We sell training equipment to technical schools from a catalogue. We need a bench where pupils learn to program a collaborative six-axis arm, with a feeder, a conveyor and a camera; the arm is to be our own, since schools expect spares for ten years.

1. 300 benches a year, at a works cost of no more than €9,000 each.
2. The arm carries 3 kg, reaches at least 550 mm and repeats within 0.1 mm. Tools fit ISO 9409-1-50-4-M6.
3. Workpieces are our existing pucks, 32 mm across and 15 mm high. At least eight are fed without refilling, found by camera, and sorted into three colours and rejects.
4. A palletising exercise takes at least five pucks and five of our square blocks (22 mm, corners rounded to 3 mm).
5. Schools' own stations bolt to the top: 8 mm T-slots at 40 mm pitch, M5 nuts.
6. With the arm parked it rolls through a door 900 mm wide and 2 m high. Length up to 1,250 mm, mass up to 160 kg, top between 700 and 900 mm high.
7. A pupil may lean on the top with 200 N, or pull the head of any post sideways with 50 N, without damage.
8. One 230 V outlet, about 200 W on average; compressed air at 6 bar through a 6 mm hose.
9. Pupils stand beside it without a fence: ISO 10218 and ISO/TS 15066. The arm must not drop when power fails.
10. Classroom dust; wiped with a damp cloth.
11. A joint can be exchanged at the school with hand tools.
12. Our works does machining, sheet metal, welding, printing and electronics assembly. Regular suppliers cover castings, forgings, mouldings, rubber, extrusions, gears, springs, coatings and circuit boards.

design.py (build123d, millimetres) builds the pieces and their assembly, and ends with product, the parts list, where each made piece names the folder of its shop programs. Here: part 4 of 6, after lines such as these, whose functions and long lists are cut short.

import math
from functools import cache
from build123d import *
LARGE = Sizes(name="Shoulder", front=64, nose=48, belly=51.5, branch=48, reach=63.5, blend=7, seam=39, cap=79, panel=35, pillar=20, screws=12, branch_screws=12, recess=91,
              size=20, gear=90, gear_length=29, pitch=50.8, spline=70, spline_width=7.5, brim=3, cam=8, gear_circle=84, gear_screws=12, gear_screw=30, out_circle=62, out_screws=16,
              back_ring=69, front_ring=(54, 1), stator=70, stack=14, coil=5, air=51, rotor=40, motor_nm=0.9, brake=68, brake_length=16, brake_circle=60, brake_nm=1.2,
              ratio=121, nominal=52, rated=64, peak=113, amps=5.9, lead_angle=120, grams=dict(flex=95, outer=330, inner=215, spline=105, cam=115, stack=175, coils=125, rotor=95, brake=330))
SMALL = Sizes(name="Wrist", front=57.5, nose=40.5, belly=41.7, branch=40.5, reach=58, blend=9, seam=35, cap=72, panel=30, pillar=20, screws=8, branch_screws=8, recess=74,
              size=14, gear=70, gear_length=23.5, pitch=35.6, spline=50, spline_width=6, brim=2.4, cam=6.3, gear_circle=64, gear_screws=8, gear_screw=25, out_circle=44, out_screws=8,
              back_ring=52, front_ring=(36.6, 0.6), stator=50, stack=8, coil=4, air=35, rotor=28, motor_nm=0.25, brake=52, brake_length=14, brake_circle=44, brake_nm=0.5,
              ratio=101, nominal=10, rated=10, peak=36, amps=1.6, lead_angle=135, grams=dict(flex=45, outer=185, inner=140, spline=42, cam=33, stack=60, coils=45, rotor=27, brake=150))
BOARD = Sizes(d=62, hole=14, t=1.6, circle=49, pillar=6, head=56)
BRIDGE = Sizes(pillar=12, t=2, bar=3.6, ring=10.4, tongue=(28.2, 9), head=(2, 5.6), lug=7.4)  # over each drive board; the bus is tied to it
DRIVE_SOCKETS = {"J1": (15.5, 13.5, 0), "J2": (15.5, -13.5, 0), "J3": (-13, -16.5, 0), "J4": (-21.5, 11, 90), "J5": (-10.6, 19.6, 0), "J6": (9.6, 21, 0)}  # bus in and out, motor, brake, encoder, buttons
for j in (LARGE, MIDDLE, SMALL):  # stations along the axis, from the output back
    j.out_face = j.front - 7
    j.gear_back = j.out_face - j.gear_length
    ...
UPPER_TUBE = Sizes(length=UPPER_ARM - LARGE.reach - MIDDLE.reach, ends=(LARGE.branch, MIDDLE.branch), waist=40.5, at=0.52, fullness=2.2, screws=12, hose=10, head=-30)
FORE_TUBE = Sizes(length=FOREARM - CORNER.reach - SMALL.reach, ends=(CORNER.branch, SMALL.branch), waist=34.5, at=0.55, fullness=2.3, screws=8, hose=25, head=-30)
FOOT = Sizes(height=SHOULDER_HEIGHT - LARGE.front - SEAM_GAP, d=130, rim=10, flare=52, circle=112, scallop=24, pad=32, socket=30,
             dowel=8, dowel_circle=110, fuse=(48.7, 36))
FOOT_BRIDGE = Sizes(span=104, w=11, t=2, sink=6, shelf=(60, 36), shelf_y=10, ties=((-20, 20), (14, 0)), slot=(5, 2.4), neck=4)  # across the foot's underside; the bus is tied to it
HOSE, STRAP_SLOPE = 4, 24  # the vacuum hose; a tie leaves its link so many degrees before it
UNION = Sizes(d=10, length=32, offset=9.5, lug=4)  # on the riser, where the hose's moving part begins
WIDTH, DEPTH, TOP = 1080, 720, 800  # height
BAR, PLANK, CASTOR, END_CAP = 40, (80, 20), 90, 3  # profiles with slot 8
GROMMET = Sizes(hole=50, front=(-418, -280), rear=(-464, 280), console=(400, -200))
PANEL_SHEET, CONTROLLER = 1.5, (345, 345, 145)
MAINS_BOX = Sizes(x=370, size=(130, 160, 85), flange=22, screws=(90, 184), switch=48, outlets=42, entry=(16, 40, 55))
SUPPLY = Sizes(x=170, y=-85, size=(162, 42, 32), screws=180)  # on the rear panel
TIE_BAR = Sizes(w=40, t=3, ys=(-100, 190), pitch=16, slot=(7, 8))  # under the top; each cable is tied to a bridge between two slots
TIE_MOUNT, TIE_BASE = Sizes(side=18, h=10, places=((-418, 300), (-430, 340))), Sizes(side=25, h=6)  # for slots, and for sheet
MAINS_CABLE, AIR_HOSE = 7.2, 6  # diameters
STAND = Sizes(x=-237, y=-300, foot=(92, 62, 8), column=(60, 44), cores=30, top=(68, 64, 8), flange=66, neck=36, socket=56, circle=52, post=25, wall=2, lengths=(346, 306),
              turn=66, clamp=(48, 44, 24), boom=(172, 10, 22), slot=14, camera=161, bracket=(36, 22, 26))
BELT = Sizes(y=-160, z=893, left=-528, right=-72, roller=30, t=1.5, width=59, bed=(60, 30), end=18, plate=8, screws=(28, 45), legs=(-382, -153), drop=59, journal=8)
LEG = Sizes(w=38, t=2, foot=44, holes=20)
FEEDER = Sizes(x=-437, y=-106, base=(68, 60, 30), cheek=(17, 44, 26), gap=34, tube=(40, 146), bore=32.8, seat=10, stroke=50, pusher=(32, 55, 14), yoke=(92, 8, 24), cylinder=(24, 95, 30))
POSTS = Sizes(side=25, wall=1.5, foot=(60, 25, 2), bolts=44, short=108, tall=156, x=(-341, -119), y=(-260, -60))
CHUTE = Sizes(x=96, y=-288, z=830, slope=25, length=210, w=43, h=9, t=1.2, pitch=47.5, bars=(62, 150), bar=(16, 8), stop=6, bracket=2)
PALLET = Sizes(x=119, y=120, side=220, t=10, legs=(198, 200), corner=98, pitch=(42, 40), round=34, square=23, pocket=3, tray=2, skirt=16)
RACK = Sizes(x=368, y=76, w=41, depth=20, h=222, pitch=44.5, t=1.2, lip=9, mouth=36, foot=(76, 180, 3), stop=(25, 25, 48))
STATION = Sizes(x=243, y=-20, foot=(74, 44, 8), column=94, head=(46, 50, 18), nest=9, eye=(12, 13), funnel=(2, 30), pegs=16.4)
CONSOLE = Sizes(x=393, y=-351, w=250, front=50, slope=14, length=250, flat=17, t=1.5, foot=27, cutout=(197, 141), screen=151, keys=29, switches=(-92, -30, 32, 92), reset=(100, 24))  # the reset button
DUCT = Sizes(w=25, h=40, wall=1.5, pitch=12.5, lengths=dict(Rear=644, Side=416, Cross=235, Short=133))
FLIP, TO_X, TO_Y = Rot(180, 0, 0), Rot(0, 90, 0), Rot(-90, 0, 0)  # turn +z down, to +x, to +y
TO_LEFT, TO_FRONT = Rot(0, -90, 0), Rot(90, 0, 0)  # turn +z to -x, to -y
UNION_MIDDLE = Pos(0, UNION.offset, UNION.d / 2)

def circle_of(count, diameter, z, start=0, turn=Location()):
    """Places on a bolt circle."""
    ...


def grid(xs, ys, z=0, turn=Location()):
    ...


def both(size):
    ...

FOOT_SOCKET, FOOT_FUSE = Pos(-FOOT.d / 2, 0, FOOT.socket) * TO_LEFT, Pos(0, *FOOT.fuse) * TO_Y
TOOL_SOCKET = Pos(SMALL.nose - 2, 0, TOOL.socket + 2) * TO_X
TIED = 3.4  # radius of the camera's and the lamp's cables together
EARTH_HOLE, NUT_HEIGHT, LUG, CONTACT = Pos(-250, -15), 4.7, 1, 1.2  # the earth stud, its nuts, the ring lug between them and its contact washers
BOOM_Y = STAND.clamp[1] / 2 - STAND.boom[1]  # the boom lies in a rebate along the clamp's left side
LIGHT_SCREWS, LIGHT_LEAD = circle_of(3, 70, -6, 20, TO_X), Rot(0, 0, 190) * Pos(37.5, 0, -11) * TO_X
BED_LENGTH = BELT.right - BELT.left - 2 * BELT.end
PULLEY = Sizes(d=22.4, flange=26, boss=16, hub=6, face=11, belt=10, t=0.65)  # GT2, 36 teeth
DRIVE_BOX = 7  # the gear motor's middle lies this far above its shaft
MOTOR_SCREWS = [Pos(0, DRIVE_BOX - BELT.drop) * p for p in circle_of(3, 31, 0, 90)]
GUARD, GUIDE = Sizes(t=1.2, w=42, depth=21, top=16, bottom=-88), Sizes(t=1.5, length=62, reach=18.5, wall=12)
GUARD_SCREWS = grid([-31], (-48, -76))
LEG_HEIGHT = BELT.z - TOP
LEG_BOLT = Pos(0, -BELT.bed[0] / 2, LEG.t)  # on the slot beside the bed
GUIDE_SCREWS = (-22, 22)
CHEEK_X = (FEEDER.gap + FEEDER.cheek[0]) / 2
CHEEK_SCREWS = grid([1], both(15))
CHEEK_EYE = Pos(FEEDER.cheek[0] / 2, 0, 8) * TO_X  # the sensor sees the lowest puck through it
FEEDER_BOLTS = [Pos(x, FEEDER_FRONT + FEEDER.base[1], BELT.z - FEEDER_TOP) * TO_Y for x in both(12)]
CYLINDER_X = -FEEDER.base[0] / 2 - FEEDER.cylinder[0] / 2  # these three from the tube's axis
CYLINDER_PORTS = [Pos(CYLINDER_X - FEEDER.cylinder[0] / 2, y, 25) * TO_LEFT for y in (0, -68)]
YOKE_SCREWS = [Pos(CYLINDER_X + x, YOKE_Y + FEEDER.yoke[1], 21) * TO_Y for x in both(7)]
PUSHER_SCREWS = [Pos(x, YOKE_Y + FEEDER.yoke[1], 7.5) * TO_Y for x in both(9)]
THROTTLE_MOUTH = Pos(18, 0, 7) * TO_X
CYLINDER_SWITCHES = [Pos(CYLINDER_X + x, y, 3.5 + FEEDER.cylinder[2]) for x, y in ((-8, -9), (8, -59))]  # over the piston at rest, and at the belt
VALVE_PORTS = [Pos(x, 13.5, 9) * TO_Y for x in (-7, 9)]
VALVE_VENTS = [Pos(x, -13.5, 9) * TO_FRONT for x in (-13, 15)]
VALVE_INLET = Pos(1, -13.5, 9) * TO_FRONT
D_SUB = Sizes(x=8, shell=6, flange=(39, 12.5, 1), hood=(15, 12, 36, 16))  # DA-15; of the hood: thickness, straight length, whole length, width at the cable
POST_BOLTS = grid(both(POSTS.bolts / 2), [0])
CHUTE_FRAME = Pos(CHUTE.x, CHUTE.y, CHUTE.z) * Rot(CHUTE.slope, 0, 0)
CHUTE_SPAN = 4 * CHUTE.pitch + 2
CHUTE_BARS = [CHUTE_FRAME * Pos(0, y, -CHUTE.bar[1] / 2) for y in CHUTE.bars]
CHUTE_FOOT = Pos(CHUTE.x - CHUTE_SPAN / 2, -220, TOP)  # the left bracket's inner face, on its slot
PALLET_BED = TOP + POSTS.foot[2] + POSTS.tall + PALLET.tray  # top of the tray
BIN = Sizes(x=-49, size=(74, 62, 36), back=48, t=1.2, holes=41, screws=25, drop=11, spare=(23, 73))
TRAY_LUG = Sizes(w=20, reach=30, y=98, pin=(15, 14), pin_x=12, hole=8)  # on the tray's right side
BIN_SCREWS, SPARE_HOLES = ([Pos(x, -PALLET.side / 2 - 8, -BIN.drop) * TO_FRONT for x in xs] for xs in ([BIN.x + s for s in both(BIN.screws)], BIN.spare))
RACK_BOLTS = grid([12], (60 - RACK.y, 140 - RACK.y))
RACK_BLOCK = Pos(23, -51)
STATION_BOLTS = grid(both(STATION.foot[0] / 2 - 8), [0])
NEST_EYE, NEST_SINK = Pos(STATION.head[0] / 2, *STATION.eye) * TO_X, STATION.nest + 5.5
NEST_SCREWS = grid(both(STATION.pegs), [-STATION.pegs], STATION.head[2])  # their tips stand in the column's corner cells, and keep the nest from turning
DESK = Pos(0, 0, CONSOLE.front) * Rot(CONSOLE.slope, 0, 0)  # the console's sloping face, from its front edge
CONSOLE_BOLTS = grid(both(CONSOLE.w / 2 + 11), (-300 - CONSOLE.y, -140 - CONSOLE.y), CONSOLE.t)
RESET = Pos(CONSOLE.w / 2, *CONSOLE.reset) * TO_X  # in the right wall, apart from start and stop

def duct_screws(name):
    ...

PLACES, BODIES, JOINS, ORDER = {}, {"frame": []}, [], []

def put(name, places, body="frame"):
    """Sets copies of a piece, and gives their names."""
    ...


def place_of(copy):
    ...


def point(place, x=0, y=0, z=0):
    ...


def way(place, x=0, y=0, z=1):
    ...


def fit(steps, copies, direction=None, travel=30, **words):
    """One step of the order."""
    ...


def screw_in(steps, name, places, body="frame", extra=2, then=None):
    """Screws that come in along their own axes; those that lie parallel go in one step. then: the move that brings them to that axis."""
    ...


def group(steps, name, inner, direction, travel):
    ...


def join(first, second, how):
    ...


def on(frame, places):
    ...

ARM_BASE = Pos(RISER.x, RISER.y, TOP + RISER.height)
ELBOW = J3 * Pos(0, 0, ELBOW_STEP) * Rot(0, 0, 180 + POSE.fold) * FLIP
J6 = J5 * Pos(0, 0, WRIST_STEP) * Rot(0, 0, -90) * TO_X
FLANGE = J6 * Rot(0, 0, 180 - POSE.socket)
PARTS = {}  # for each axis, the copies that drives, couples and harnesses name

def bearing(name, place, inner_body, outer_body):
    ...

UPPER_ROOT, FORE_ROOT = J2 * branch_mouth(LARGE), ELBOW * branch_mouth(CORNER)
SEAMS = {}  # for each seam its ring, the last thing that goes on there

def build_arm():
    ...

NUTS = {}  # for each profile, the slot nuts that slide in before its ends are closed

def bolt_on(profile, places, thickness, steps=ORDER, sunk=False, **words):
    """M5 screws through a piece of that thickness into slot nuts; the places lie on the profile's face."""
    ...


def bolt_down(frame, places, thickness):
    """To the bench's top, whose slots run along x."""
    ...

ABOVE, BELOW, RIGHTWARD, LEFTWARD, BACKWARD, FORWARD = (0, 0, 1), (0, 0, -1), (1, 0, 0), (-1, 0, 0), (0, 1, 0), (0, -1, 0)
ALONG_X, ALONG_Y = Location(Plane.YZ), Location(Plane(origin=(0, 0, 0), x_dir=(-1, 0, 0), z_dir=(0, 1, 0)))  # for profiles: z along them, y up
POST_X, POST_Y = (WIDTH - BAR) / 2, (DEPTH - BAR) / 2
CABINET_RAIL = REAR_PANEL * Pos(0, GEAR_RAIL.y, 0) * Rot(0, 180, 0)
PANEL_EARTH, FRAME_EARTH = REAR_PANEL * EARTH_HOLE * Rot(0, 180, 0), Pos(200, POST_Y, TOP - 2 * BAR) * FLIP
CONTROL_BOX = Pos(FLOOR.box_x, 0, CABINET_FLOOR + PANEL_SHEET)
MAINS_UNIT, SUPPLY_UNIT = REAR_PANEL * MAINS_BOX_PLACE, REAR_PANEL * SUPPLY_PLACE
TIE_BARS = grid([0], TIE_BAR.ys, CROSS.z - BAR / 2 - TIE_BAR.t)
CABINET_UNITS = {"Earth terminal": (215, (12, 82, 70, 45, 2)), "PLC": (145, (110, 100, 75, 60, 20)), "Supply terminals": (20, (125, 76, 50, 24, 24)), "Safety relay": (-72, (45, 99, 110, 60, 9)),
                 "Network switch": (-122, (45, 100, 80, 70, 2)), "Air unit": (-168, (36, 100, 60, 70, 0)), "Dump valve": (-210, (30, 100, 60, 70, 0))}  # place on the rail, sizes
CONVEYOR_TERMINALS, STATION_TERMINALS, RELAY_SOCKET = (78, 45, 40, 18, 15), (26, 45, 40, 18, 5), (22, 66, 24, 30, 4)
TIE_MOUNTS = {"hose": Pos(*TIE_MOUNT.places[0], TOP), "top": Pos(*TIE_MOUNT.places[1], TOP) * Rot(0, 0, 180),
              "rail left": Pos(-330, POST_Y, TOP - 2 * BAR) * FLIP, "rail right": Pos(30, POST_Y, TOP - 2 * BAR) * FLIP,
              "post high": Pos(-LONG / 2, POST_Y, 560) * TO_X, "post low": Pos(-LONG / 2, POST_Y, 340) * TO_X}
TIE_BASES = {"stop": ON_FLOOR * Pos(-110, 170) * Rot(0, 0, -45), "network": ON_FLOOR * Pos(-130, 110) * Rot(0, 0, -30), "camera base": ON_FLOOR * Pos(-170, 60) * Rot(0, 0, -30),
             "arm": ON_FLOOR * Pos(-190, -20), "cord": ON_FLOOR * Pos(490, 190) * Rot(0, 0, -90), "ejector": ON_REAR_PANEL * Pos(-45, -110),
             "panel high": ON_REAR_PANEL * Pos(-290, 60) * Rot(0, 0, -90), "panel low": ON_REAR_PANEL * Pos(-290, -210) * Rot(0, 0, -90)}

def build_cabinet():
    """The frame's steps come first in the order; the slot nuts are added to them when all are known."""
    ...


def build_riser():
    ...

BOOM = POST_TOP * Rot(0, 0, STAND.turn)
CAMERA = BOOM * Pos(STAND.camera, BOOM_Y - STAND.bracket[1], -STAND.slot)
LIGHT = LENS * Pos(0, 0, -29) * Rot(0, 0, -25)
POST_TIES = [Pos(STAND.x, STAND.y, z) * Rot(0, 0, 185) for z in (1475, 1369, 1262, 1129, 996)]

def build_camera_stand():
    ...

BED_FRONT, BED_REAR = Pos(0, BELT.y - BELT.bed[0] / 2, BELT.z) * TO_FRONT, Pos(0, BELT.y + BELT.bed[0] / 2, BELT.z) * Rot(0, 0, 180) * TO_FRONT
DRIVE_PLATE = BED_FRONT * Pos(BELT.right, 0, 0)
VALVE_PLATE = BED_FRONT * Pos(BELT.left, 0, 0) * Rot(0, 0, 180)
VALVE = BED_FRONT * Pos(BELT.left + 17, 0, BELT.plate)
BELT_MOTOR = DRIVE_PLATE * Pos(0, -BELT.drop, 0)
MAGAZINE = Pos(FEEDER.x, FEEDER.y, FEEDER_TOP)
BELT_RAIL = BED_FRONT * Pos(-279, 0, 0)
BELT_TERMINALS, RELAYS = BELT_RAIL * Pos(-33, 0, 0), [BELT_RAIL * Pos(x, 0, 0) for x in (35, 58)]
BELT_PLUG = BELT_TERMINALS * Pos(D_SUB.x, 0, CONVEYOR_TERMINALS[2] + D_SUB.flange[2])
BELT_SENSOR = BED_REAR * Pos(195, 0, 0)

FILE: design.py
def build_conveyor():
    steps, middle = [], Pos(0, 0, -BELT.bed[0] / 2)
    fit(steps, put("Conveyor bed", Pos(BELT.left + BELT.end, BELT.y, BELT.z) * ALONG_X))
    nuts = []
    steps.append({"put": nuts, "from": list(RIGHTWARD), "travel": BED_LENGTH})
    rear_plates = [BED_REAR * Pos(-BELT.left, 0, 0), BED_REAR * Pos(-BELT.right, 0, 0) * Rot(0, 0, 180)]
    rollers = {"idler roller": VALVE_PLATE * middle, "drive roller": DRIVE_PLATE * middle}

    def end_plate(name, place, body, roller):
        """The plates slide along the bed's slots, which tensions and tracks the belt."""
        inner = []
        plate = fit(inner, put(name, place))
        rings = fit(inner, bearing("Roller bearing", place, body, "frame"), way(place, z=-1), 10)
        join(rings[1:], plate, "glue")
        join(rings[:1], roller, "press")
        group(steps, f"end plate {len(PLACES['Roller bearing inner ring'])}", inner, way(place), 35)
        bolt_on("bed", on(place, grid([-x for x in BELT.screws], [0])), BELT.plate - 5.2, steps, sunk=True)

    shafts = {body: put(body.capitalize(), place, body) for body, place in rollers.items()}
    for place, body in zip(rear_plates, rollers):
        end_plate("Bearing plate", place, body, shafts[body])
        fit(steps, shafts[body], FORWARD, 20)
    fit(steps, put("Conveyor belt", BED_FRONT * Pos((BELT.left + BELT.right) / 2, 0, 0) * middle), FORWARD, 100)
    end_plate("Bearing plate", VALVE_PLATE, "idler roller", shafts["idler roller"])
    end_plate("Motor plate", DRIVE_PLATE, "drive roller", shafts["drive roller"])
    fit(steps, put("Belt motor", BELT_MOTOR) + put("Belt motor shaft", BELT_MOTOR, "belt motor"), BACKWARD, 30)
    screw_in(steps, "Screw M3x8", on(DRIVE_PLATE, [p * Pos(0, 0, BELT.plate - 4.5) for p in MOTOR_SCREWS]))
    lift = Pos(0, 0, BELT.plate + 0.5)
    pulleys, drive = (("Motor pulley", BELT_MOTOR * lift, "belt motor", 2.5), ("Roller pulley", DRIVE_PLATE * lift, "drive roller", BELT.journal / 2 - 0.5)), []
    fit(drive, [put(name, place, body)[0] for name, place, body, _ in pulleys])
    belt = put("Timing belt", DRIVE_PLATE * lift * Pos(0, -BELT.drop / 2, PULLEY.hub + 1 + PULLEY.face / 2) * Rot(0, 0, 90))
    fit(drive, belt, in_place="opened")  # laid over both pulleys while they are still loose
    group(steps, "belt drive", drive, FORWARD, 25)
    for _, place, body, flat_at in pulleys:
        screw_in(steps, "Set screw M3x4", [place * Pos(flat_at + 4, 0, PULLEY.hub / 2) * TO_X], body)
    fit(steps, put("Belt guard", DRIVE_PLATE * Pos(0, 0, BELT.plate)), FORWARD)
    screw_in(steps, "Screw M4x8", on(DRIVE_PLATE, [p * Pos(0, 0, BELT.plate + GUARD.t) for p in GUARD_SCREWS]))

    legs = [Pos(x, BELT.y, TOP) * Rot(0, 0, a) * Pos(0, -BELT.bed[0] / 2, 0) for x in BELT.legs for a in (0, 180)]
    for leg in legs:
        fit(steps, put("Conveyor leg", leg), way(leg, 0, -1, 0))
        bolt_on("bed", [leg * Pos(x, 0, LEG_HEIGHT) * TO_FRONT for x in both(LEG.holes / 2)], LEG.t, steps)
    guide = Pos(FEEDER.x, BELT.y - BELT.bed[0] / 2, BELT.z)
    fit(steps, put("Belt guide", guide), FORWARD)
    bolt_on("bed", [guide * Pos(x, 0, 0) * TO_FRONT for x in GUIDE_SCREWS], GUIDE.t, steps)
    hat = fit(steps, put("Conveyor rail", BELT_RAIL), FORWARD)
    bolt_on("bed", on(BELT_RAIL, grid(both(70), [0])), 1, steps, sunk=True)
    module = fit(steps, put("Conveyor terminals", BELT_TERMINALS), FORWARD, 15)
    join(module, hat, "snap")
    join(fit(steps, put("Conveyor plug", BELT_PLUG), FORWARD, 10), module, "press")
    for place in RELAYS:
        join(fit(steps, put("Relay socket", place) + put("Relay", place), FORWARD, 15)[:1], hat, "snap")
    fit(steps, put("Belt sensor", BELT_SENSOR), BACKWARD)
    bolt_on("bed", [BELT_SENSOR], 2, steps)
    fit(steps, put("Valve", VALVE) + put("Valve coil", VALVE), FORWARD)
    screw_in(steps, "Screw M3x25", on(VALVE, grid([0], both(7.5), 18)))
    fit(steps, put("Air fitting", on(VALVE, VALVE_PORTS)), ABOVE, 8)
    fit(steps, put("Silencer", on(VALVE, VALVE_VENTS)) + put("Air fitting", VALVE * VALVE_INLET), BELOW, 8)

    fit(steps, put("Feeder base", MAGAZINE), BACKWARD)
    bolt_on("bed", [MAGAZINE * p * Pos(0, 0, -FEEDER.base[1]) for p in FEEDER_BOLTS], 10, steps, sunk=True, extra=FEEDER.base[1])
    cheeks = [MAGAZINE * Rot(0, 0, a) * Pos(CHEEK_X, 0, 0) for a in (0, 180)]
    seats = fit(steps, put("Feeder cheek", cheeks), ABOVE)
    screw_in(steps, "Screw M4x25", [c * p * Pos(0, 0, FEEDER.cheek[2] - 8) for c in cheeks for p in CHEEK_SCREWS])
    fit(steps, put("Magazine sensor", cheeks[0] * CHEEK_EYE), RIGHTWARD, 12)
    fit(steps, put("Feed cylinder", MAGAZINE) + put("Feed cylinder rods", MAGAZINE, "pusher"), LEFTWARD, 40)
    screw_in(steps, "Screw M3x25", [MAGAZINE * Pos(CYLINDER_X - FEEDER.cylinder[0] / 2 + 5, y, 10) * TO_LEFT for y in both(7)])
    fit(steps, put("Throttle", on(MAGAZINE, CYLINDER_PORTS)), LEFTWARD, 8)
    join(fit(steps, put("Cylinder switch", on(MAGAZINE, CYLINDER_SWITCHES)), ABOVE, 8), ["Feed cylinder-1"], "clamp")  # each has its own set screw in the groove
    fit(steps, put("Pusher yoke", MAGAZINE, "pusher"), BACKWARD)
    screw_in(steps, "Screw M3x16", on(MAGAZINE, YOKE_SCREWS), "pusher")
    fit(steps, put("Pusher", MAGAZINE, "pusher"), ABOVE, 40)
    screw_in(steps, "Screw M3x16", on(MAGAZINE, PUSHER_SCREWS), "pusher")
    join(fit(steps, put("Magazine tube", MAGAZINE * Pos(0, 0, FEEDER.cheek[2] - FEEDER.seat)), ABOVE), seats, "glue")
    nuts += NUTS["bed"]
    group(ORDER, "conveyor", steps, ABOVE, 40)
    for leg in legs:
        bolt_down(leg, [LEG_BOLT * Pos(x, 0, 0) for x in both(LEG.holes / 2)], LEG.t)
    join(fit(ORDER, put("Target card", Pos(-122, BELT.y + 2, BELT.z + BELT.roller / 2 + BELT.t) * Rot(0, 0, -3)), ABOVE, 10), ["Conveyor belt-1"], "rests")


NEST = Pos(STATION.x, STATION.y, TOP + STATION.foot[2] + STATION.column)
STATION_EYE = NEST * NEST_EYE
STATION_RAIL = Pos(STATION.x, STATION.y - BAR / 2, TOP + 52) * TO_FRONT * Rot(0, 0, 90)
CONSOLE_FOOT = Pos(CONSOLE.x, CONSOLE.y, TOP)
SCREEN = CONSOLE_FOOT * DESK * Pos(0, CONSOLE.screen, 0)
SWITCHES = [CONSOLE_FOOT * DESK * Pos(x, CONSOLE.keys, 0) for x in CONSOLE.switches]
DUCTS = {"Rear": Pos(218, POST_Y, TOP), "Side": Pos(526, 118, TOP) * Rot(0, 0, 90), "Cross": Pos(394.5, 180, TOP), "Short": Pos(290.5, 260, TOP) * Rot(0, 0, 90)}
FIELD_RAIL = Pos(385, 260, TOP)

def build_stations():
    for place in grid(POSTS.x, POSTS.y, TOP):
        steps = []
        foot, post = fit(steps, put("Post foot", place)), fit(steps, put("Short post", place * Pos(0, 0, POSTS.foot[2]) * Rot(0, 0, 180 * (place.position.Y > BELT.y))), ABOVE)
        join(post, foot, "weld")
        if place.position.X > -200:
            join(fit(steps, put("Post button", place * Pos(0, 0, POSTS.foot[2] + POSTS.short)), ABOVE), post, "glue")
        group(ORDER, f"short post {post[0][-1]}", steps, ABOVE, 30)
        bolt_down(place, POST_BOLTS, POSTS.foot[2])

    steps = []
    bars = fit(steps, put("Chute bar", CHUTE_BARS))
    for k in range(4):
        lane = CHUTE_FRAME * Pos(CHUTE.pitch * (k - 1.5), 0, 0)
        chute = fit(steps, put("Chute", lane), way(lane))
        join(chute, bars + fit(steps, put("Chute stop", lane * Pos(0, 0, CHUTE.t)), way(lane)), "weld")
    for name, place, s in (("Left chute bracket", CHUTE_FOOT, -1), ("Right chute bracket", CHUTE_FOOT * Pos(CHUTE_SPAN, 0, 0), 1)):
        fit(steps, put(name, place), (s, 0, 0))
        screw_in(steps, "Screw M4x12", [bar * Pos(s * (CHUTE_SPAN / 2 + CHUTE.bracket), 0, 0) * (TO_X if s > 0 else TO_LEFT) for bar in CHUTE_BARS])
    group(ORDER, "chutes", steps, ABOVE, 30)
    bolt_down(CHUTE_FOOT, grid((-18, CHUTE_SPAN + 18), [0]), CHUTE.bracket)

    steps, bed = [], Pos(PALLET.x, PALLET.y, PALLET_BED)
    feet = on(Pos(PALLET.x, PALLET.y, TOP), grid(both(PALLET.legs[0] / 2), both(PALLET.legs[1] / 2)))
    deck = fit(steps, put("Pallet tray", bed))
    corners = grid(both(PALLET.corner), both(PALLET.corner))
    join(fit(steps, put("Weld nut M5", on(bed, [p * Pos(0, 0, -PALLET.tray) * FLIP for p in corners])), BELOW), deck, "weld")
    for place in feet:
        leg = fit(steps, put("Pallet leg", place * Pos(0, 0, POSTS.foot[2])), BELOW)
        join(leg, deck + fit(steps, put("Post foot", place), BELOW), "weld")
    for place in on(bed, grid([PALLET.side / 2 + 8], both(TRAY_LUG.y))):
        lug = fit(steps, put("Tray lug", place), RIGHTWARD)
        join(lug, deck + fit(steps, put("Tray pin", place * Pos(TRAY_LUG.pin_x, 0, 0)), ABOVE), "weld")
    fit(steps, put("Tool bin", bed * Pos(BIN.x, -PALLET.side / 2 - 8, -BIN.drop - BIN.holes)), FORWARD)
    screw_in(steps, "Washer screw M5x12", on(bed, [p * Pos(0, 0, BIN.t) for p in BIN_SCREWS]))
    fit(steps, put("Nut M5", on(bed, [p * Pos(0, 0, -PALLET.tray) * FLIP for p in BIN_SCREWS])), path=[[0, 40, 0], [0, 0, -POSTS.tall - 10]])
    group(ORDER, "pallet stand", steps, ABOVE, 30)
    for place in feet:
        bolt_down(place, POST_BOLTS, POSTS.foot[2])
    fit(ORDER, put("Pallet", bed), ABOVE)
    screw_in(ORDER, "Screw M5x12", on(bed, [p * Pos(0, 0, PALLET.t - 5.5) for p in corners]))
    for name, x, y, boards in (("Green puck", 184, 80, ["Plank-3", "Plank-4"]), ("Yellow puck", 178, 120, ["Plank-4"]), ("Red puck", 214, 120, ["Plank-4"])):
        join(fit(ORDER, put(name, Pos(x, y, TOP)), ABOVE, 20), boards, "rests")

    steps, foot = [], Pos(RACK.x + RACK.foot[0] / 2 - 6, RACK.y, TOP)
    plate = fit(steps, put("Rack foot", foot))
    for k in range(4):
        join(fit(steps, put("Rack channel", Pos(RACK.x, RACK.y + RACK.pitch * (k - 1.5), TOP + RACK.foot[2])), ABOVE), plate, "weld")
    join(fit(steps, put("Rack stop", foot * RACK_BLOCK * Pos(0, 0, RACK.foot[2])), ABOVE), plate, "glue")
    group(ORDER, "rack", steps, ABOVE, 30)
    bolt_down(foot, RACK_BOLTS, RACK.foot[2])

    steps, foot = [], Pos(STATION.x, STATION.y, TOP)
    fit(steps, put("Station column", foot * Pos(0, 0, STATION.foot[2])))
    fit(steps, put("Station foot", foot), BELOW)
    screw_in(steps, "Low screw M8x16", [foot * Pos(0, 0, 6) * FLIP])
    group(ORDER, "sensing station", steps, ABOVE, 30)
    bolt_down(foot, STATION_BOLTS, STATION.foot[2])
    nuts = []
    ORDER.append({"put": nuts, "from": list(ABOVE), "travel": STATION.column})
    fit(ORDER, put("Station nest", NEST), ABOVE, 10)
    screw_in(ORDER, "Low screw M8x16", [NEST * Pos(0, 0, STATION.head[2] - NEST_SINK)])
    screw_in(ORDER, "Screw M3x20", on(NEST, [p * Pos(0, 0, -3.5) for p in NEST_SCREWS]))
    fit(ORDER, put("Station sensor", STATION_EYE), RIGHTWARD, 12)
    hat = fit(ORDER, put("Station rail", STATION_RAIL), FORWARD, 15)
    bolt_on("station", [STATION_RAIL], 1, sunk=True)
    nuts += NUTS["station"]
    join(fit(ORDER, put("Station terminals", STATION_RAIL), FORWARD, 10), hat, "snap")

    hat = fit(ORDER, put("Conveyor rail", FIELD_RAIL), ABOVE)
    bolt_on("top", on(FIELD_RAIL, grid(both(70), [0])), 1, sunk=True)
    join(fit(ORDER, put("Conveyor terminals", FIELD_RAIL * Pos(-12, 0, 0)), ABOVE, 15), hat, "snap")
    for name, place in DUCTS.items():
        duct = fit(ORDER, put(f"{name} duct", place), ABOVE, 50)
        bolt_down(place, grid(duct_screws(name), [0]), DUCT.wall)
        join(fit(ORDER, put(f"{name} duct cover", place), ABOVE, 10), duct, "snap")

    steps, front = [], way(SCREEN)
    fit(steps, put("Console", CONSOLE_FOOT))
    panel = fit(steps, put("Touch panel", SCREEN) + put("Touch glass", SCREEN), front, 45)
    join(panel[1:], panel[:1], "glue")
    for clip in [SCREEN * Rot(0, 0, a) * Pos(98, 0, 0) for a in (0, 180)]:
        fit(steps, put("Panel clip", clip), path=[way(clip, 5, 0, 0), way(clip, z=-45)])
        screw_in(steps, "Set screw M4x16", [clip * Pos(5, 0, -CONSOLE.t - 16) * FLIP])
    switches = (["Selector", "Selector knob"], ["Push button"], ["Push button"], ["Emergency stop", "Emergency stop mushroom"], ["Push button"])
    for names, place, nut in zip(switches, SWITCHES + [CONSOLE_FOOT * RESET], (22, 19, 19, 22, 19)):
        fit(steps, [put(name, place)[0] for name in names], way(place), 45)
        fit(steps, put(f"Ring nut M{nut}", place * Pos(0, 0, -CONSOLE.t) * FLIP), way(place, z=-1), 35)
    group(ORDER, "console", steps, ABOVE, 40)
    bolt_down(CONSOLE_FOOT, CONSOLE_BOLTS, CONSOLE.t)


def build_all():
    frame_steps = build_cabinet()
    build_riser()
    build_conveyor()
    build_stations()
    build_arm()
    build_camera_stand()
    ORDER[:0] = frame_steps()


# ---------------------------------------------------------------- Wiring
def end(copy, by, place, **words):
    """A plug or terminal on a bought unit; the wire leaves along the place's z."""
    return {"on": copy, "by": by, "at": point(place), "out": way(place), "row": way(place, 1, 0, 0), **words}


def board_frame(parts):
    return parts.frame * Pos(0, 0, parts.j.board) * FLIP


def through_tube(parts):
    """From over the drive board's middle, through the cable tube."""
    return [point(board_frame(parts), z=6), point(parts.frame, z=parts.j.tube_back + 5), point(parts.frame, z=parts.j.tube_front)]


def bridge_tie(parts, ref, inward):
    """The bus is tied to the cable bridge just behind its plug: on the ring if it goes straight into the tube, else on a tongue."""
    board, (x, y, _), z = board_frame(parts), DRIVE_SOCKETS[ref], BOARD.t + BRIDGE.pillar + BRIDGE.t + 2.3
    if inward:
        radial = board * Rot(0, 0, math.degrees(math.atan2(y, x)))
        at, along = point(radial, BRIDGE.ring, 0, z), way(radial, -1, 0, 0)
    else:
        at, along = point(board, BRIDGE.tongue[0], math.copysign(BRIDGE.tongue[1], y), z), way(board, 1, 0, 0)
    return {"tie": parts.bridge, "after": parts.bridge, "at": at, "along": along}


def over_rim(parts, ref, angle, rise=18):
    """From a socket of the drive board over its rim, at that angle of the housing, and past the brake."""
    board, (x, y, _), lane = board_frame(parts), DRIVE_SOCKETS[ref], max(BOARD.d, parts.j.case) / 2 + 4
    side = Rot(0, 0, angle)
    rim = (side * Pos(lane, 0, 0)).position
    return [point(board, (x + rim.X) / 2, (y - rim.Y) / 2, rise), point(parts.frame * side, lane, 0, parts.j.board - 7), point(parts.frame * side, lane, 0, parts.j.head + 5)]


def to_branch(parts, ref):
    side = -1 if DRIVE_SOCKETS[ref][1] > 0 else 1
    return over_rim(parts, ref, 18 * side)[1:] + [point(parts.frame * Rot(0, 0, 18 * side), parts.j.case / 2 + 7, 0, -10), point(parts.frame, parts.j.reach - 10, 0, 0)]


SUPPLY_AMPS, ARM_FUSE, BUS_AMPS = 12.5, 6.3, 8.5  # the fuse is sure to open at 1.35 times its rating; three AWG24 wires bear 9.1 A, and three contacts of a bus plug 9
BUS_PAIRS = (("TXP", "RXP", 7, 9, "white"), ("TXN", "RXN", 8, 10, "orange"), ("RXP", "TXP", 9, 7, "yellow"), ("RXN", "TXN", 10, 8, "blue"))


def free_run(lengths, start, stops, goal):
    """Its holds stand by name among the points, each followed by the next free length."""
    lengths = iter(lengths if isinstance(lengths, list) else [lengths])
    via = [start, next(lengths)]
    for stop in stops:
        via += [stop, next(lengths)] if isinstance(stop, str) else [stop]
    return via + [goal]


def bus(name, after, first, second, stops, holds, amps, size="AWG24"):
    """48 V on three wires and back on three, and two Ethernet pairs, from board to board. An end that is fitted in place passes a cable tube before its housing goes on.
    The wires are fine-stranded and lie loose, with no lay and no cover, so that each twists by itself: AWG22 bears 2990 degrees a metre and AWG24 3440.
    A full turn over the stretch along the axis alone is 1900 at J1, 2520 at J2 and 2880 in the wrist."""
    power = [["+48V" if pin % 2 else "GND", f"a.{pin}", f"b.{pin}", f"{size} PTFE flex {'red' if pin % 2 else 'black'}", round(amps / 3, 2)] for pin in range(1, 7)]
    data = [[f"OUT_{start}>IN_{goal}", f"a.{a}", f"b.{b}", f"AWG28 PTFE flex {colour}", 0.05] for start, goal, a, b, colour in BUS_PAIRS]  # each pair is twisted in itself
    return {"name": name, "after": after, "ends": {"a": {**first, "keyed": "red marker sleeve"}, "b": {**second, "keyed": "white marker sleeve"}}, "holds": holds,
            "runs": [free_run(LENGTHS[name], "a", stops, "b")], "wires": power + data}


def foot_tie(k, along):
    return {"tie": "Foot bridge-1", "after": "Foot bridge-1", "at": point(ARM_BASE, *FOOT_BRIDGE.ties[k], FOOT_BRIDGE.sink + 2.2), "along": list(along)}


def foot_plug(out, mates):
    """The pair lies on the foot's bridge."""
    return {"by": "Micro-Fit 2x5", "at": point(ARM_BASE, 10, FOOT_BRIDGE.ties[0][1], FOOT_BRIDGE.sink + 5), "out": list(out), "row": list(BACKWARD), "mates": mates}


def base_inlet():
    """The socket comes with its leads and their plug, which passes its hole. Three of them are soldered to the fuse holder from the foot's open underside. Nothing here moves."""
    socket = ARM_BASE * FOOT_SOCKET
    leads = end("Arm socket-1", "lead", socket * Pos(0, 0, -9) * FLIP, pins={str(k + 1): point(socket * place) for k, place in enumerate(circle_of(10, 7, -9))})
    fuse = end("Fuse holder-1", "solder", ARM_BASE * FOOT_FUSE * Pos(0, 0, -24) * FLIP, pitch=5)
    wire = lambda net, start, goal, colour: [net, start, goal, f"AWG22 PTFE {colour}", round(BUS_AMPS / 3, 2)]
    power = [w for pin in (1, 3, 5) for w in (wire("48V_IN", f"socket.{pin}", "fuse.1", "red"), wire("+48V", "fuse.2", f"plug.{pin}", "red"), wire("GND", f"socket.{pin + 1}", f"plug.{pin + 1}", "black"))]
    data = [[f"OUT_{net}", f"socket.{pin}", f"plug.{pin}", f"AWG28 PTFE {colour}", 0.05] for net, _, pin, _, colour in BUS_PAIRS]
    return {"name": "Base inlet", "after": "Fuse holder-1", "ends": {"socket": leads, "fuse": fuse, "plug": foot_plug(LEFTWARD, "Base to J1.a")}, "holds": {"tie": foot_tie(0, RIGHTWARD)},
            "runs": [[name, length, "tie"] for name, length in zip(("socket", "fuse", "plug"), LENGTHS["Base inlet"])], "wires": power + data}


def base_bus():
    """From the plug in the foot to a tie beside the axis, and up through J1."""
    parts = PARTS["J1"]
    return bus("Base to J1", "Foot bridge-1", foot_plug(RIGHTWARD, "Base inlet.plug"), {"board": parts.board, "ref": "J1", "after": SEAMS["J1"], "fitted_in_place": True},
               [point(ARM_BASE, 35, 10, FOOT_BRIDGE.sink + 4), "tie a", point(ARM_BASE, z=FOOT.socket)] + through_tube(parts)[::-1] + ["tie b"],
               {"tie a": foot_tie(1, LEFTWARD), "tie b": bridge_tie(parts, "J1", True)}, BUS_AMPS, "AWG22")


def lead(name, parts, ref, source, points, nets, size, amps, threaded=False, **words):
    """A unit's own leads, to their socket on the drive board. threaded: they pass the motor case's hole before the housing goes on."""
    colours = ("red", "black", "blue", "yellow", "white", "grey")
    return {"name": name, "after": parts.board, "ends": {"board": {"board": parts.board, "ref": ref, "fitted_in_place": threaded}, "unit": source},
            "runs": [{"via": ["board", LENGTHS[name], *points, "unit"], **words}], "wires": [[net, f"board.{k + 1}", f"unit.{k + 1}", f"{size} PTFE {colours[k]}", amps] for k, net in enumerate(nets)]}


def joint_leads(axis):
    parts = PARTS[axis]
    j, radial = parts.j, lambda angle, radius, z: parts.frame * Rot(0, 0, angle) * Pos(radius, 0, z) * TO_X * Rot(0, 0, 90)
    lane = j.case / 2 + 5
    motor = radial(j.lead_angle, j.stator / 2 - 2.5, j.coil_back + 2)
    return [lead(f"{axis} motor", parts, "J3", end(parts.windings, "lead", motor, pitch=1.5), over_rim(parts, "J3", j.lead_angle, 20) + [point(parts.frame * Rot(0, 0, j.lead_angle), lane, 0, j.coil_back - 4)],
                 ("MOTOR_U", "MOTOR_V", "PHASE_W"), "AWG20", j.amps, threaded=True, cover="sleeve"),
            lead(f"{axis} brake", parts, "J4", end(parts.brake, "lead", radial(205, j.brake / 2, j.brake_back + 5), pitch=1.2), over_rim(parts, "J4", 205, 15)[:2], ("BRAKE_48V", "BRAKE"), "AWG26", 0.1),
            lead(f"{axis} encoder", parts, "J5", end(parts.head, "lead", radial(240, BOARD.head / 2, j.head - BOARD.t / 2), pitch=0.9), over_rim(parts, "J5", 240, 14)[:2],
                 ("+3V3", "GND", "ENC_SCK", "ENC_DATA", "ENC_MOTOR", "ENC_OUTPUT"), "AWG28", 0.05)]


def arm_harnesses():
    p = PARTS
    into, out_of = (lambda axis, **words: {"board": p[axis].board, "ref": "J1", **words}), (lambda axis, **words: {"board": p[axis].board, "ref": "J2", **words})
    along = lambda root, t: [point(root, z=20), point(root, z=t.length - 20)]
    tied = lambda harness: harness | {"runs": [{"via": harness["runs"][0], "cover": "ties"}]}  # where it crosses no joint
    tool_pins = ("RS485_A", "RS485_B", "DI2", "DI1", "TOOL_24V", "DO2", "DO1", "GND")

    def link(first, second, seam, between, amps, size="AWG24"):
        """The shoulder's housings turn on their outputs, so there the bus comes in through the tube; from the elbow on it goes out through it."""
        a, b = p[first], p[second]
        leaves, enters = a.j is not LARGE, b.j is LARGE
        stops = ["tie a", *(through_tube(a) if leaves else to_branch(a, "J2")), *between, *(through_tube(b) if enters else to_branch(b, "J1"))[::-1], "tie b"]
        holds = {"tie a": bridge_tie(a, "J2", leaves), "tie b": bridge_tie(b, "J1", enters)}
        return bus(f"{first} to {second}", SEAMS[seam], out_of(first), into(second, fitted_in_place=leaves or enters), stops, holds, amps, size)

    loop = [point(board_frame(p["J6"]), *at) for at in ((34, -3, 19), (28, 5, 23), (14, 4, 24), (3, 1, 19))]  # gives the last run length for its twist
    grip = {"by": "Cable grip-1", "after": "Cable grip-1", "at": point(J6, z=SMALL.tube_front - 1), "along": way(J6)}
    slack = [point(FLANGE, *at) for at in ((2, -7, 73), (3, -19, 72), (-7, -24, 69), (-17, -16, 66), (-20, -7, 65))]  # a loop in the flange, which is plugged and unplugged while it is held off
    return [harness for axis in PARTS for harness in joint_leads(axis)] + [
        base_inlet(),
        base_bus(),
        link("J1", "J2", "J2", [], BUS_AMPS, "AWG22"),
        tied(link("J2", "J3", "upper arm", along(UPPER_ROOT, UPPER_TUBE), 5, "AWG22")),
        link("J3", "J4", "forearm", [point(ELBOW, 10, 0, 12)] + along(FORE_ROOT, FORE_TUBE), 3),
        link("J4", "J5", "J4", [], 2),
        link("J5", "J6", "J5", [], 1.5),
        bus("J6 to tool", SEAMS["J5"], out_of("J6", fitted_in_place=True), {"board": "Tool board-1", "ref": "J1"}, ["tie a", *loop, *through_tube(p["J6"])[:2], "grip", *slack],
            {"tie a": bridge_tie(p["J6"], "J2", False), "grip": grip}, 0.6),
        {"name": "Tool socket", "after": "Tool board-1",
         "ends": {"board": {"board": "Tool board-1", "ref": "J2", "fitted_in_place": True},
                  "socket": end("Tool socket-1", "lead", FLANGE * TOOL_SOCKET * Pos(0, 0, -8) * FLIP * Rot(0, 0, 90), pitch=0.8)},
         "runs": [["board", LENGTHS["Tool socket"], *[point(FLANGE, *at) for at in ((18, 8, 76), (12, 19, 73), (20, 17, 70), (24, 5, 72))], "socket"]],  # the leads reach out of the mouth to get their housing
         "wires": [[net, f"board.{k}", f"socket.{k}", "AWG28 PTFE white", 0.5] for k, net in enumerate(tool_pins, 1)]},
        {"name": "Button panel", "after": "Button board-1", "ends": {"drive": {"board": p["J6"].board, "ref": "J6"}, "panel": {"board": "Button board-1", "ref": "J1"}},
         "runs": [["drive", LENGTHS["Button panel"], "panel"]],
         "wires": [[net, f"drive.{k}", f"panel.{k}", f"AWG28 PTFE {colour}", 0.05] for k, (net, colour) in enumerate((("+3V3", "red"), ("GND", "black"), ("PANEL_DOWN", "white"), ("PANEL_UP", "blue")), 1)]},
    ]


def terminals(copy, size, side, ways, **words):
    """Ferrules in a rail unit's upper (1) or lower (-1) row."""
    width, height, depth, nose, count = size
    places = [place_of(copy) * Pos(width * ((k + 0.5) / count - 0.5), side * (height + nose) / 4, 0.6 * depth) for k in ways]
    middle = [round(sum(values) / len(values), 3) for values in zip(*map(point, places))]
    return end(copy, "ferrule", places[0], pins={str(k + 1): point(place) for k, place in enumerate(places)}, **words) | {"at": middle}


def in_cabinet(name, side, *ways):
    return terminals(f"{name}-1", CABINET_UNITS[name][1], side, ways)


def on_box(by, side, y, z):
    """A socket in the control box's left (-1) or right (1) wall."""
    return end("Control box-1", by, CONTROL_BOX * Pos(side * CONTROLLER[0] / 2, y, z) * (TO_X if side > 0 else TO_LEFT) * Rot(0, 0, 90))


def cores(nets, amps):
    colours = {"L": "brown", "N": "blue", "PE": "green-yellow", "+24V": "brown", "0V": "blue"}
    others = iter(("black", "white", "grey", "pink", "green", "yellow", "red", "violet", "orange"))
    return [[net, str(k), str(k), colours.get(net) or next(others), amps] for k, net in enumerate(nets, 1)]


def cable(name, kind, d, first, points, second, nets=(), amps=0.5, holds=None, **words):
    """One cable from end to end; where it has holds, they stand by name among its points."""
    return {"name": name, "ends": {"a": first, "b": second}, "runs": [free_run(LENGTHS[name], "a", points, "b")], **({"holds": holds} if holds else {}), **words,
            "cables": [{"kind": kind, "d": d, "from": "a", "to": "b", **({"cores": cores(nets, amps)} if nets else {"amps": amps} if amps else {})}]}


def wires(name, size, first, points, second, nets, amps):
    """Single wires between two units that stand close."""
    return {"name": name, "ends": {"a": first, "b": second}, "runs": [["a", LENGTHS[name], *points, "b"]],
            "wires": [[net, f"a.{a}", f"b.{b}", f"{size} mm2 {colour}", amps] for net, a, b, colour, _ in cores(nets, amps)]}


def down(grommet, x=0, y=0):
    """Through a grommet into the cabinet."""
    return [[grommet[0] + x, grommet[1] + y, TOP + z] for z in (5, -30, -90)]


def gland(copy):
    """The open end outside, the gland as a hold, and a point inside."""
    place = place_of(copy)
    return {"by": "open", "at": point(place, 0, -110, 70), "out": list(ABOVE)}, {"gland": {"by": copy, "at": point(place, z=12), "along": way(place)}}, point(place, 0, 30, -70)


def on_rail(x, y, z):
    return point(CABINET_RAIL, x, y, z)


def bar_ties(d, *xs):
    """Under the front and the rear tie bar."""
    return {name: {"tie": f"Tie bar-{k + 1}", "at": point(TIE_BARS[k], x, 0, -d / 2), "along": list(BACKWARD)} for k, (name, x) in enumerate(zip(("front bar", "rear bar"), xs))}


def ties(d, *names):
    """On tie mounts and tie bases."""
    holds = {}
    for piece, places, height in (("Tie mount", TIE_MOUNTS, TIE_MOUNT.h), ("Tie base", TIE_BASES, TIE_BASE.h)):
        holds.update({name: {"tie": f"{piece}-{k}", "at": point(place, z=height + d / 2), "along": way(place, 1, 0, 0)} for k, (name, place) in enumerate(places.items(), 1) if name in names})
    return holds


def supply(side, first, nets):
    """The supply terminals have +24 V on their even ways and 0 V on their odd ones."""
    return in_cabinet("Supply terminals", side, *[first + 2 * nets[:k].count(net) + (net == "0V") for k, net in enumerate(nets)])


def jacket_end(at, along=BELOW):
    return {"by": "strip", "at": at, "along": list(along)}


def fan_out(harness, size, branches, **ways):
    """The jacket of the harness's cable ends at b, and the cores go on to several units. Each branch: its end, and the nets that it takes; ways: points on a branch."""
    for (label, (goal, nets)), length in zip(branches.items(), LENGTHS[harness["name"] + " cores"]):
        own = [core for core in harness["cables"][0]["cores"] if core[0] in nets]
        harness["ends"][label] = goal
        harness["runs"].append(["b", length, *ways.get(label, ()), [round(at + 30 * out, 3) for at, out in zip(goal["at"], goal["out"])], label])
        harness.setdefault("wires", []).extend([net, f"b.{pin}", f"{label}.{k}", f"{size} mm2 {colour}", amps] for k, (net, _, pin, colour, amps) in enumerate(own, 1))
    return harness


PLC_OUTPUTS = ("SUCK", "PUSH", "FORWARD", "BACK")  # on the lower row from way 8 on, after the supplies; the upper row has the 14 inputs


def to_controls(harness, size, side=1, over=(), **first_ways):
    """24 V and 0 V go to the supply terminals, safe circuits to the safety relay, and signals to the PLC's inputs or outputs; each from that way on. over: the way to the outputs."""
    unit = lambda net: "supply" if net in ("+24V", "0V") else "safety" if net.startswith(("SAFE", "RESET")) else "outputs" if net in PLC_OUTPUTS else "inputs"
    rows, branches = {"safety": ("Safety relay", side), "inputs": ("PLC", 1), "outputs": ("PLC", -1)}, {}
    for label, first in first_ways.items():
        nets = [core[0] for core in harness["cables"][0]["cores"] if unit(core[0]) == label]
        branches[label] = supply(side, first, nets) if label == "supply" else in_cabinet(*rows[label], *range(first, first + len(nets))), nets
    return fan_out(harness, size, branches, outputs=over)


def earth(name, side, way_number, points, copy, seat, out):
    """From the earth terminal to a ring lug."""
    lug = {"on": copy, "by": "ring M5", "at": point(seat), "out": list(out), "row": way(seat)}
    return wires(name, 1.5, in_cabinet("Earth terminal", side, way_number), points, lug, ("PE",), 0)


def mains_harnesses():
    (mains, mains_gland, _), (w, h, _), length = gland("Cable gland-1"), MAINS_BOX.size, SUPPLY.size[0]
    under_box = lambda by, x, z, inside=0, **words: end("Mains box-1", by, MAINS_UNIT * Pos(x, inside - h / 2, z) * TO_FRONT, **words)
    inlet = under_box("screw", 0, MAINS_BOX.entry[2], MAINS_BOX.entry[1], pitch=3.5)
    supply_lead = lambda side: end("Power supply-1", "lead", SUPPLY_UNIT * Pos(side * length / 2, 0, 22) * (TO_X if side > 0 else TO_LEFT))
    return [
        cable("Mains", "3x1 mains cable", MAINS_CABLE, mains, ["gland", point(MAINS_UNIT, 0, -h / 2 - 110, 55)], inlet, ("L", "N", "PE"), 4, mains_gland),
        cable("Control box cord", "3x0.75 mains cable", 6, under_box("C13", MAINS_BOX.outlets, 55), [[450, 285, 250], "cord", [500, 90, 215]], on_box("C13", 1, 40, 70), ("L", "N", "PE"), 3, ties(6, "cord")),
        cable("Supply cord", "2x0.75 mains cable", 5.6, supply_lead(1), [], under_box("C7", -MAINS_BOX.outlets, 45), ("L", "N"), 0.5),
        wires("Earth feed", 1.5, end("Mains box-1", "lead", MAINS_UNIT * Pos(-w / 2, 50, 70) * TO_LEFT), [on_rail(245, 40, 80)], in_cabinet("Earth terminal", 1, 1), ("PE",), 0),
        earth("Panel earth", -1, 1, [on_rail(225, -42, 68), on_rail(250, -50, 25)], "Earth nut M5-1", PANEL_EARTH * Pos(0, 0, CONTACT + NUT_HEIGHT), ABOVE),
        earth("Frame earth", 1, 0, [on_rail(210, 60, 75), on_rail(200, 170, 75)], "Earth screw M5x12-1", FRAME_EARTH * Pos(0, 0, CONTACT), FORWARD),
        cable("Supply lead", "2x0.75 cable", 5.4, supply_lead(-1), [on_rail(50, -150, 45), on_rail(65, -70, 85)], supply(-1, 22, ("+24V", "0V")), ("+24V", "0V"), 2.5),
    ]


def arm_cable():
    """It lies before the fuse, so three cores a pole share all that the control box gives."""
    harness = cable("Arm cable", "6x0.75 and 4x0.14 screened robot cable", 8, end("Arm socket-1", "M23", ARM_BASE * FOOT_SOCKET * Pos(0, 0, 20)),
                    [[-430, 245, 905], *down(GROMMET.rear, 4, -6), "post high", "post low", [-440, 240, 200], [-330, 10, 182], "arm"], on_box("M23", -1, -30, 50), amps=0,
                    holds=ties(8, "post high", "post low", "arm"))
    power = [["48V_IN" if pin % 2 else "GND", str(pin), str(pin), "red" if pin % 2 else "black", round(SUPPLY_AMPS / 3, 2)] for pin in range(1, 7)]
    harness["cables"][0]["cores"] = power + [[f"OUT_{net}", str(pin), str(pin), f"{colour} 0.14 mm2", 0.05] for net, _, pin, _, colour in BUS_PAIRS]
    return harness


def union_mouth(side):
    return place_of("Hose union-1") * UNION_MIDDLE * side * Pos(0, 0, UNION.length / 2)


def cabinet_harnesses():
    air, air_gland, air_inside = gland("Hose gland-1")
    port = lambda name, by, x, y: end(f"{name}-1", by, place_of(f"{name}-1") * Pos(x, y, CABINET_UNITS[name][1][2]))
    hose_port = lambda name, x, side: end(f"{name}-1", "fitting", place_of(f"{name}-1") * Pos(x, 50 * side, 28) * (TO_Y if side > 0 else TO_FRONT))
    plc, relay, switch = ("+24V", "0V", "+24V", "0V", "0V"), ("+24V", "0V", "+24V", "+24V"), ("+24V", "0V")  # logic, outputs and the inputs' common; coil and two contacts
    return [
        wires("PLC feed", 0.75, supply(-1, 12, plc), [on_rail(70, -40, 100)], in_cabinet("PLC", -1, *range(5)), plc, 0.5),
        wires("Safety feed", 0.5, supply(-1, 4, relay), [on_rail(-35, -38, 100)], in_cabinet("Safety relay", -1, 4, 5, 6, 7), relay, 0.5),
        wires("Safety status", 0.5, in_cabinet("Safety relay", 1, 8), [on_rail(-20, 45, 112), on_rail(120, 48, 115)], in_cabinet("PLC", 1, 13), ("ARMED",), 0.01),
        wires("Switch feed", 0.5, supply(-1, 0, switch), [on_rail(-40, -58, 50), on_rail(-80, -68, 55), on_rail(-115, -58, 70)], in_cabinet("Network switch", -1, 0, 1), switch, 0.2),
        to_controls(cable("Ejector lead", "2x0.25 cable", 3.4, port("Air unit", "lead", 0, -20), [on_rail(-150, -70, 85), on_rail(-105, -105, 25), "ejector"], jacket_end(on_rail(15, -95, 45), RIGHTWARD),
                          ("0V", "SUCK"), 0.1, ties(3.4, "ejector")), 0.25, -1, supply=10, outputs=8),
        to_controls(cable("Dump valve lead", "2x0.25 cable", 3.4, port("Dump valve", "lead", 0, 20), [on_rail(-190, 65, 90)], jacket_end(on_rail(-125, 72, 70), RIGHTWARD), ("SAFE_AIR", "0V"), 0.1),
                    0.25, safety=0, supply=0),
        cable("Stop to control box", "4x0.25 cable", 4.6, in_cabinet("Safety relay", -1, 0, 1, 2, 3), [on_rail(-90, -80, 125), [-135, 205, 230], "stop"], on_box("pluggable 3.81 4", -1, 130, 60),
              ("STOP_OUT_A", "STOP_OUT_A2", "STOP_OUT_B", "STOP_OUT_B2"), 0.1, ties(4.6, "stop")),
        cable("PLC network", "Cat6 patch cable", 4, port("PLC", "RJ45", -30, 0), [on_rail(60, 0, 165), on_rail(-70, 10, 175)], port("Network switch", "RJ45", 10, 18), amps=0.1),
        cable("Control box network", "Cat6 patch cable", 4, port("Network switch", "RJ45", 10, -18), [on_rail(-125, -60, 180), [-175, 145, 230], "network"], on_box("RJ45", -1, 85, 60),
              amps=0.1, holds=ties(4, "network")),
        arm_cable(),
        cable("Air inlet", "black PU hose", AIR_HOSE, air, ["gland", air_inside, on_rail(-185, -165, 45)], hose_port("Air unit", 8, -1), amps=0, holds=air_gland),
        cable("Air to dump valve", "black PU hose", 4, hose_port("Air unit", -8, -1), [on_rail(-193, -85, 28)], hose_port("Dump valve", 0, -1), amps=0),
        cable("Air to valve", "black PU hose", 4, end("Air fitting-3", "fitting", VALVE * VALVE_INLET * Pos(0, 0, 15)),
              [[-490, -215, 812], [-440, -250, 822], *down(GROMMET.front, -8, 8)[:2], "front bar", "rear bar", on_rail(-212, 170, 50)], hose_port("Dump valve", 0, 1), amps=0, holds=bar_ties(4, -440, -216)),
        cable("Vacuum hose", "white PU hose", HOSE, hose_port("Air unit", 0, 1), [on_rail(-190, 130, 40), [-420, 290, 690], *down(GROMMET.rear, 12, 6)[1::-1], [-445, 294, 826], "hose", [-368, 305, 830]],
              end("Hose union-1", "fitting", union_mouth(TO_LEFT)), amps=0, holds=ties(HOSE, "hose")),
        cable("Panel network", "Cat6 patch cable", 4, end("Touch panel-1", "RJ45", SCREEN * Pos(10, -11, -33) * FLIP), [*down(GROMMET.console, 3, 0)[:2], "front bar", "rear bar", on_rail(-132, 120, 150)],
              port("Network switch", "RJ45", -10, 18), amps=0.1, holds=bar_ties(4, 392, -152), after="@sensing station"),
    ]

def console_harnesses():
    """Selector, start and stop (its normally closed contact) to the PLC; the reset button and both channels of the emergency stop to the safety relay; 24 V to the touch panel."""
    screws = lambda copy, radius, z: end(copy, "screw", place_of(copy) * Pos(0, radius, z) * TO_Y, pitch=2.5)
    keys = {"selector": screws("Selector-1", 9.5, -34), "start": screws("Push button-1", 8, -21), "stop": screws("Push button-2", 8, -21), "reset": screws("Push button-3", 8, -21)}
    contacts = [(name, pin, net) for name in keys for pin, net in enumerate(("RESET_OUT", "RESET_IN") if name == "reset" else ("+24V", name.upper()), 1)]
    x, through = GROMMET.console[0], lambda *offset: [*down(GROMMET.console, *offset)[:2], "front bar", "rear bar"]
    panel = cable("Keys", "8x0.14 cable", 5, jacket_end([x - 30, -255, TOP + 16], BACKWARD), through(-9, -6), jacket_end(on_rail(-8, 140, 115)), [net for _, _, net in contacts], 0.02,
                  bar_ties(5, 360, -8), after="@sensing station")
    panel["ends"].update(keys)
    panel["runs"] += [[name, length, "a"] for name, length in zip(keys, LENGTHS["Key tails"])]
    panel["runs"][-1][2:2] = [[x + 85, -232, TOP + 14], [x + 60, -272, TOP + 7], [x - 10, -285, TOP + 7]]  # the reset's pair passes in front of the grommet
    panel["wires"] = [[net, f"a.{core[1]}", f"{name}.{pin}", f"0.14 mm2 {core[3]}", 0.02] for (name, pin, net), core in zip(contacts, panel["cables"][0]["cores"])]
    return [
        to_controls(panel, 0.14, safety=2, supply=2, inputs=8),
        cable("Emergency stop", "4x0.25 cable", 4.6, screws("Emergency stop-1", 9.5, -34), [[x + 50, -240, TOP + 22], *through(8, -8), on_rail(-55, 120, 110)],
              in_cabinet("Safety relay", 1, 4, 5, 6, 7), ("STOP_1", "STOP_2", "STOP_3", "STOP_4"), 0.05, bar_ties(4.6, 424, -24), after="@sensing station"),
        cable("Panel feed", "2x0.25 cable", 3.4, end("Touch panel-1", "pluggable 5.08 2", SCREEN * Pos(-50, 10, -33) * FLIP), [*through(-8, 8), on_rail(72, 100, 70)],
              supply(1, 20, ("+24V", "0V")), ("+24V", "0V"), 0.25, bar_ties(3.4, 376, 88), after="@sensing station"),
    ]


def relay_wires():
    """Each relay lays one lead of the belt motor on 0 V, or on 24 V while it is on. Upper ways of a socket: coil, coil return, make, break. Links share a twin ferrule."""
    links = [("FORWARD", "strip.1", "left.1"), ("BACK", "strip.2", "right.1"), ("SAFE_24V", "strip.3", "left.3"), ("SAFE_24V", "left.3", "right.3"),
             ("0V", "strip.4", "left.2"), ("0V", "left.2", "right.2"), ("0V", "right.2", "left.4"), ("0V", "left.4", "right.4")]
    ends = {"strip": terminals("Conveyor terminals-1", CONVEYOR_TERMINALS, 1, range(8, 12)), **{name: terminals(f"Relay socket-{k}", RELAY_SOCKET, 1, range(4)) for k, name in ((1, "left"), (2, "right"))}}
    return {"name": "Relay wires", "ends": ends, "holds": {"fork": {"at": point(BELT_RAIL, 32, 42, 45), "along": list(RIGHTWARD)}},
            "runs": [[name, length, "fork"] for name, length in zip(ends, LENGTHS["Relay wires"])],
            "wires": [[*link, f"0.25 mm2 {'blue' if link[0] == '0V' else 'brown'}", 0.4] for link in links]}


def field_harnesses():
    belt, common = (lambda side, *ways: terminals("Conveyor terminals-1", CONVEYOR_TERMINALS, side, ways)), (lambda number: terminals(f"Relay socket-{number}", RELAY_SOCKET, -1, [1]))
    field, station = (lambda side, *ways: terminals("Conveyor terminals-2", CONVEYOR_TERMINALS, side, ways)), (lambda side, *ways: terminals("Station terminals-1", STATION_TERMINALS, side, ways))
    fitting = lambda number: end(f"Air fitting-{number}", "fitting", place_of(f"Air fitting-{number}") * Pos(0, 0, 15))
    throttle = lambda number: end(f"Throttle-{number}", "fitting", place_of(f"Throttle-{number}") * THROTTLE_MOUTH)
    switch = lambda number: end(f"Cylinder switch-{number}", "lead", place_of(f"Cylinder switch-{number}") * Pos(0, -10, 4) * TO_FRONT)
    sensor_nets, slot = ("+24V", "0V", "NEST"), DUCTS["Cross"].position.X - 4 * DUCT.pitch
    strip = ("+24V", "0V", "MAGAZINE", "AT_REST", "+24V", "AT_BELT", "0V", "PUSH", "FORWARD", "BACK", "SAFE_24V", "0V", "+24V", "0V", "BELT_EYE")  # by pin and way
    above = lambda first, count, side=1: (belt(side, *range(first, first + count)), strip[first:first + count])
    plug = end("Conveyor terminals-1", "D-sub 15", BELT_PLUG * Pos(0, 0, D_SUB.hood[2]), drawn="Conveyor plug-1")
    return [
        to_controls(cable("Conveyor cable", "15x0.25 cable", 7.6, plug, [[-307, -296, 868], [-335, -303, 834], [-385, -276, 836], *down(GROMMET.front, 8, 8)[:2], "front bar", "rear bar"],
                          jacket_end(on_rail(45, 140, 85)), strip, 0.2, bar_ties(7.6, -408, 40)), 0.25, over=[on_rail(140, 70, 105), on_rail(150, 0, 100)], safety=1, supply=12, inputs=0, outputs=9),
        cable("Magazine sensor lead", "3x0.14 cable", 3, end("Magazine sensor-1", "lead", place_of("Magazine sensor-1") * Pos(0, 0, 16)),
              [[-362, -108, 905], [-352, -122, 862], [-352, -190, 858], [-368, -222, 880], [-364, -238, 912]], *above(0, 3), 0.03),
        cable("Rest switch lead", "white 2x0.14 cable", 2.6, switch(1), [[-488, -195, 949], [-440, -212, 945], [-375, -240, 938]], *above(3, 2), 0.01),
        cable("Stroke switch lead", "white 2x0.14 cable", 2.6, switch(2), [[-465, -199, 953], [-420, -208, 945], [-385, -232, 900], [-350, -246, 872]], *above(4, 2, -1), 0.01),
        cable("Valve lead", "2x0.25 cable", 3.4, end("Valve coil-1", "lead", VALVE * Pos(83, 0, 10) * TO_X), [[-395, -228, 900], [-365, -254, 925], [-325, -252, 922]], *above(6, 2), 0.1),
        relay_wires(),
        fan_out(cable("Belt motor lead", "2x0.25 cable", 3.4, end("Belt motor-1", "lead", BELT_MOTOR * Pos(0, DRIVE_BOX, -55) * FLIP), [[-90, -108, 840], [-116, -135, 836], [-135, -160, 832], [-190, -170, 830]],
                      jacket_end([-228, -215, 838], FORWARD), ("MOTOR_A", "MOTOR_B"), 0.4), 0.25, {"left": (common(1), ["MOTOR_A"]), "right": (common(2), ["MOTOR_B"])}),
        cable("Belt sensor lead", "3x0.14 cable", 3, end("Belt sensor-1", "lead", BELT_SENSOR * Pos(16, 24, 10) * TO_X), [[-245, -112, 900], [-262, -125, 860], [-263, -215, 850], [-263, -248, 890]],
              *above(12, 3), 0.03),
        cable("Hose to return", "black PU hose", 4, fitting(1), [[-517, -203, 965], [-508, -184, 982]], throttle(2), amps=0),
        cable("Hose to push", "black PU hose", 4, fitting(2), [[-500, -200, 975], [-499, -150, 1003], [-501, -115, 985]], throttle(1), amps=0),
        cable("Station sensor lead", "3x0.14 cable", 3, end("Station sensor-1", "lead", STATION_EYE * Pos(0, 0, 16)), [[300, -25, 900], [285, -80, 870]], station(-1, 1, 2, 3), sensor_nets, 0.03),
        cable("Station cable", "3x0.25 cable", 3.8, station(1, 1, 2, 3), [[240, -100, 830], [290, -70, 806], [slot - 20, 60, 804], [slot, 160, 820], [slot, 200, 820], [slot + 10, 225, 858]],
              field(-1, 2, 3, 4), sensor_nets, 0.03, after="Short duct cover-1"),
        to_controls(cable("Field cable", "3x0.25 cable", 3.8, field(1, 2, 3, 4),
                          [[355, 305, 850], [DUCTS["Rear"].position.X + 10.5 * DUCT.pitch, 325, 820], [310, POST_Y, 818], [DUCTS["Rear"].position.X, POST_Y, 820], [-100, POST_Y, 818], [-300, POST_Y, 806],
                           "top", [-468, 322, 826], *down(GROMMET.rear, -2, 8)[:2], [-440, 305, 710], "rail left", "rail right"],
                          jacket_end(on_rail(105, 130, 40)), sensor_nets, 0.03, ties(3.8, "top", "rail left", "rail right"), after="Rear duct-1"), 0.25, supply=22, inputs=12),
    ]


def camera_harness():
    """The camera's and the lamp's cables, tied along the boom and down the post."""
    holds = {f"boom{k}": {"tie": "Boom-1", "at": point(BOOM, x, BOOM_Y + STAND.boom[1] + 3.2, -6), "along": way(BOOM, -1, 0, 0)} for k, x in enumerate((120, 55))}
    holds.update({f"post{k}": {"by": f"Post tie-{k + 1}", "after": f"Post tie-{k + 1}", "at": point(place, STAND.post / 2 + TIED), "along": list(BELOW)} for k, place in enumerate(POST_TIES)})
    holds.update({**bar_ties(5.6, -424, -264), **ties(3.6, "panel high", "panel low", "camera base"), "part": {"at": [-264, TIE_BAR.ys[1] + 50, 725], "along": list(BACKWARD)}})
    free, side = LENGTHS["Camera"], BOOM_Y + STAND.boom[1] + 5
    trunk = ["boom0", free[2], "boom1", free[3], point(BOOM, 10, side, -12)]
    for k in range(5):
        trunk += [f"post{k}", free[4 + k]]
    return {"name": "Camera", "after": "Post plug-1", "holds": holds,
            "ends": {"camera": end("Camera-1", "micro USB", CAMERA * Pos(0, -14.5, 29)), "lamp": end("Ring light-1", "lead", LIGHT * LIGHT_LEAD),
                     "box": on_box("USB-A", -1, 35, 60), "supply": supply(1, 10, ("+24V", "0V"))},
            "runs": [["camera", free[0], point(BOOM, STAND.camera + 12, 0, 75), point(BOOM, STAND.camera + 25, side + 4, 25), "boom0"],
                     ["lamp", free[1], point(BOOM, 112, 8, -55), point(BOOM, 140, side + 8, -30), "boom0"],
                     trunk + [[-275, -283, 900], [-330, -290, 822], [-385, -288, 826], *down(GROMMET.front, 4, -8)[:2], "front bar", free[9], "rear bar", free[10], "part"],
                     free_run(LENGTHS["Camera USB"], "part", ["panel high", "panel low", [-270, 250, 185], "camera base"], "box"), ["part", free[11], on_rail(-200, 165, 55), on_rail(0, 90, 55), "supply"]],
            "cables": [{"kind": "USB cable", "d": 3.6, "from": "camera", "to": "box", "amps": 0.6}, {"kind": "2x0.25 cable", "d": 3.2, "from": "lamp", "to": "supply", "cores": cores(("+24V", "0V"), 0.2)}]}
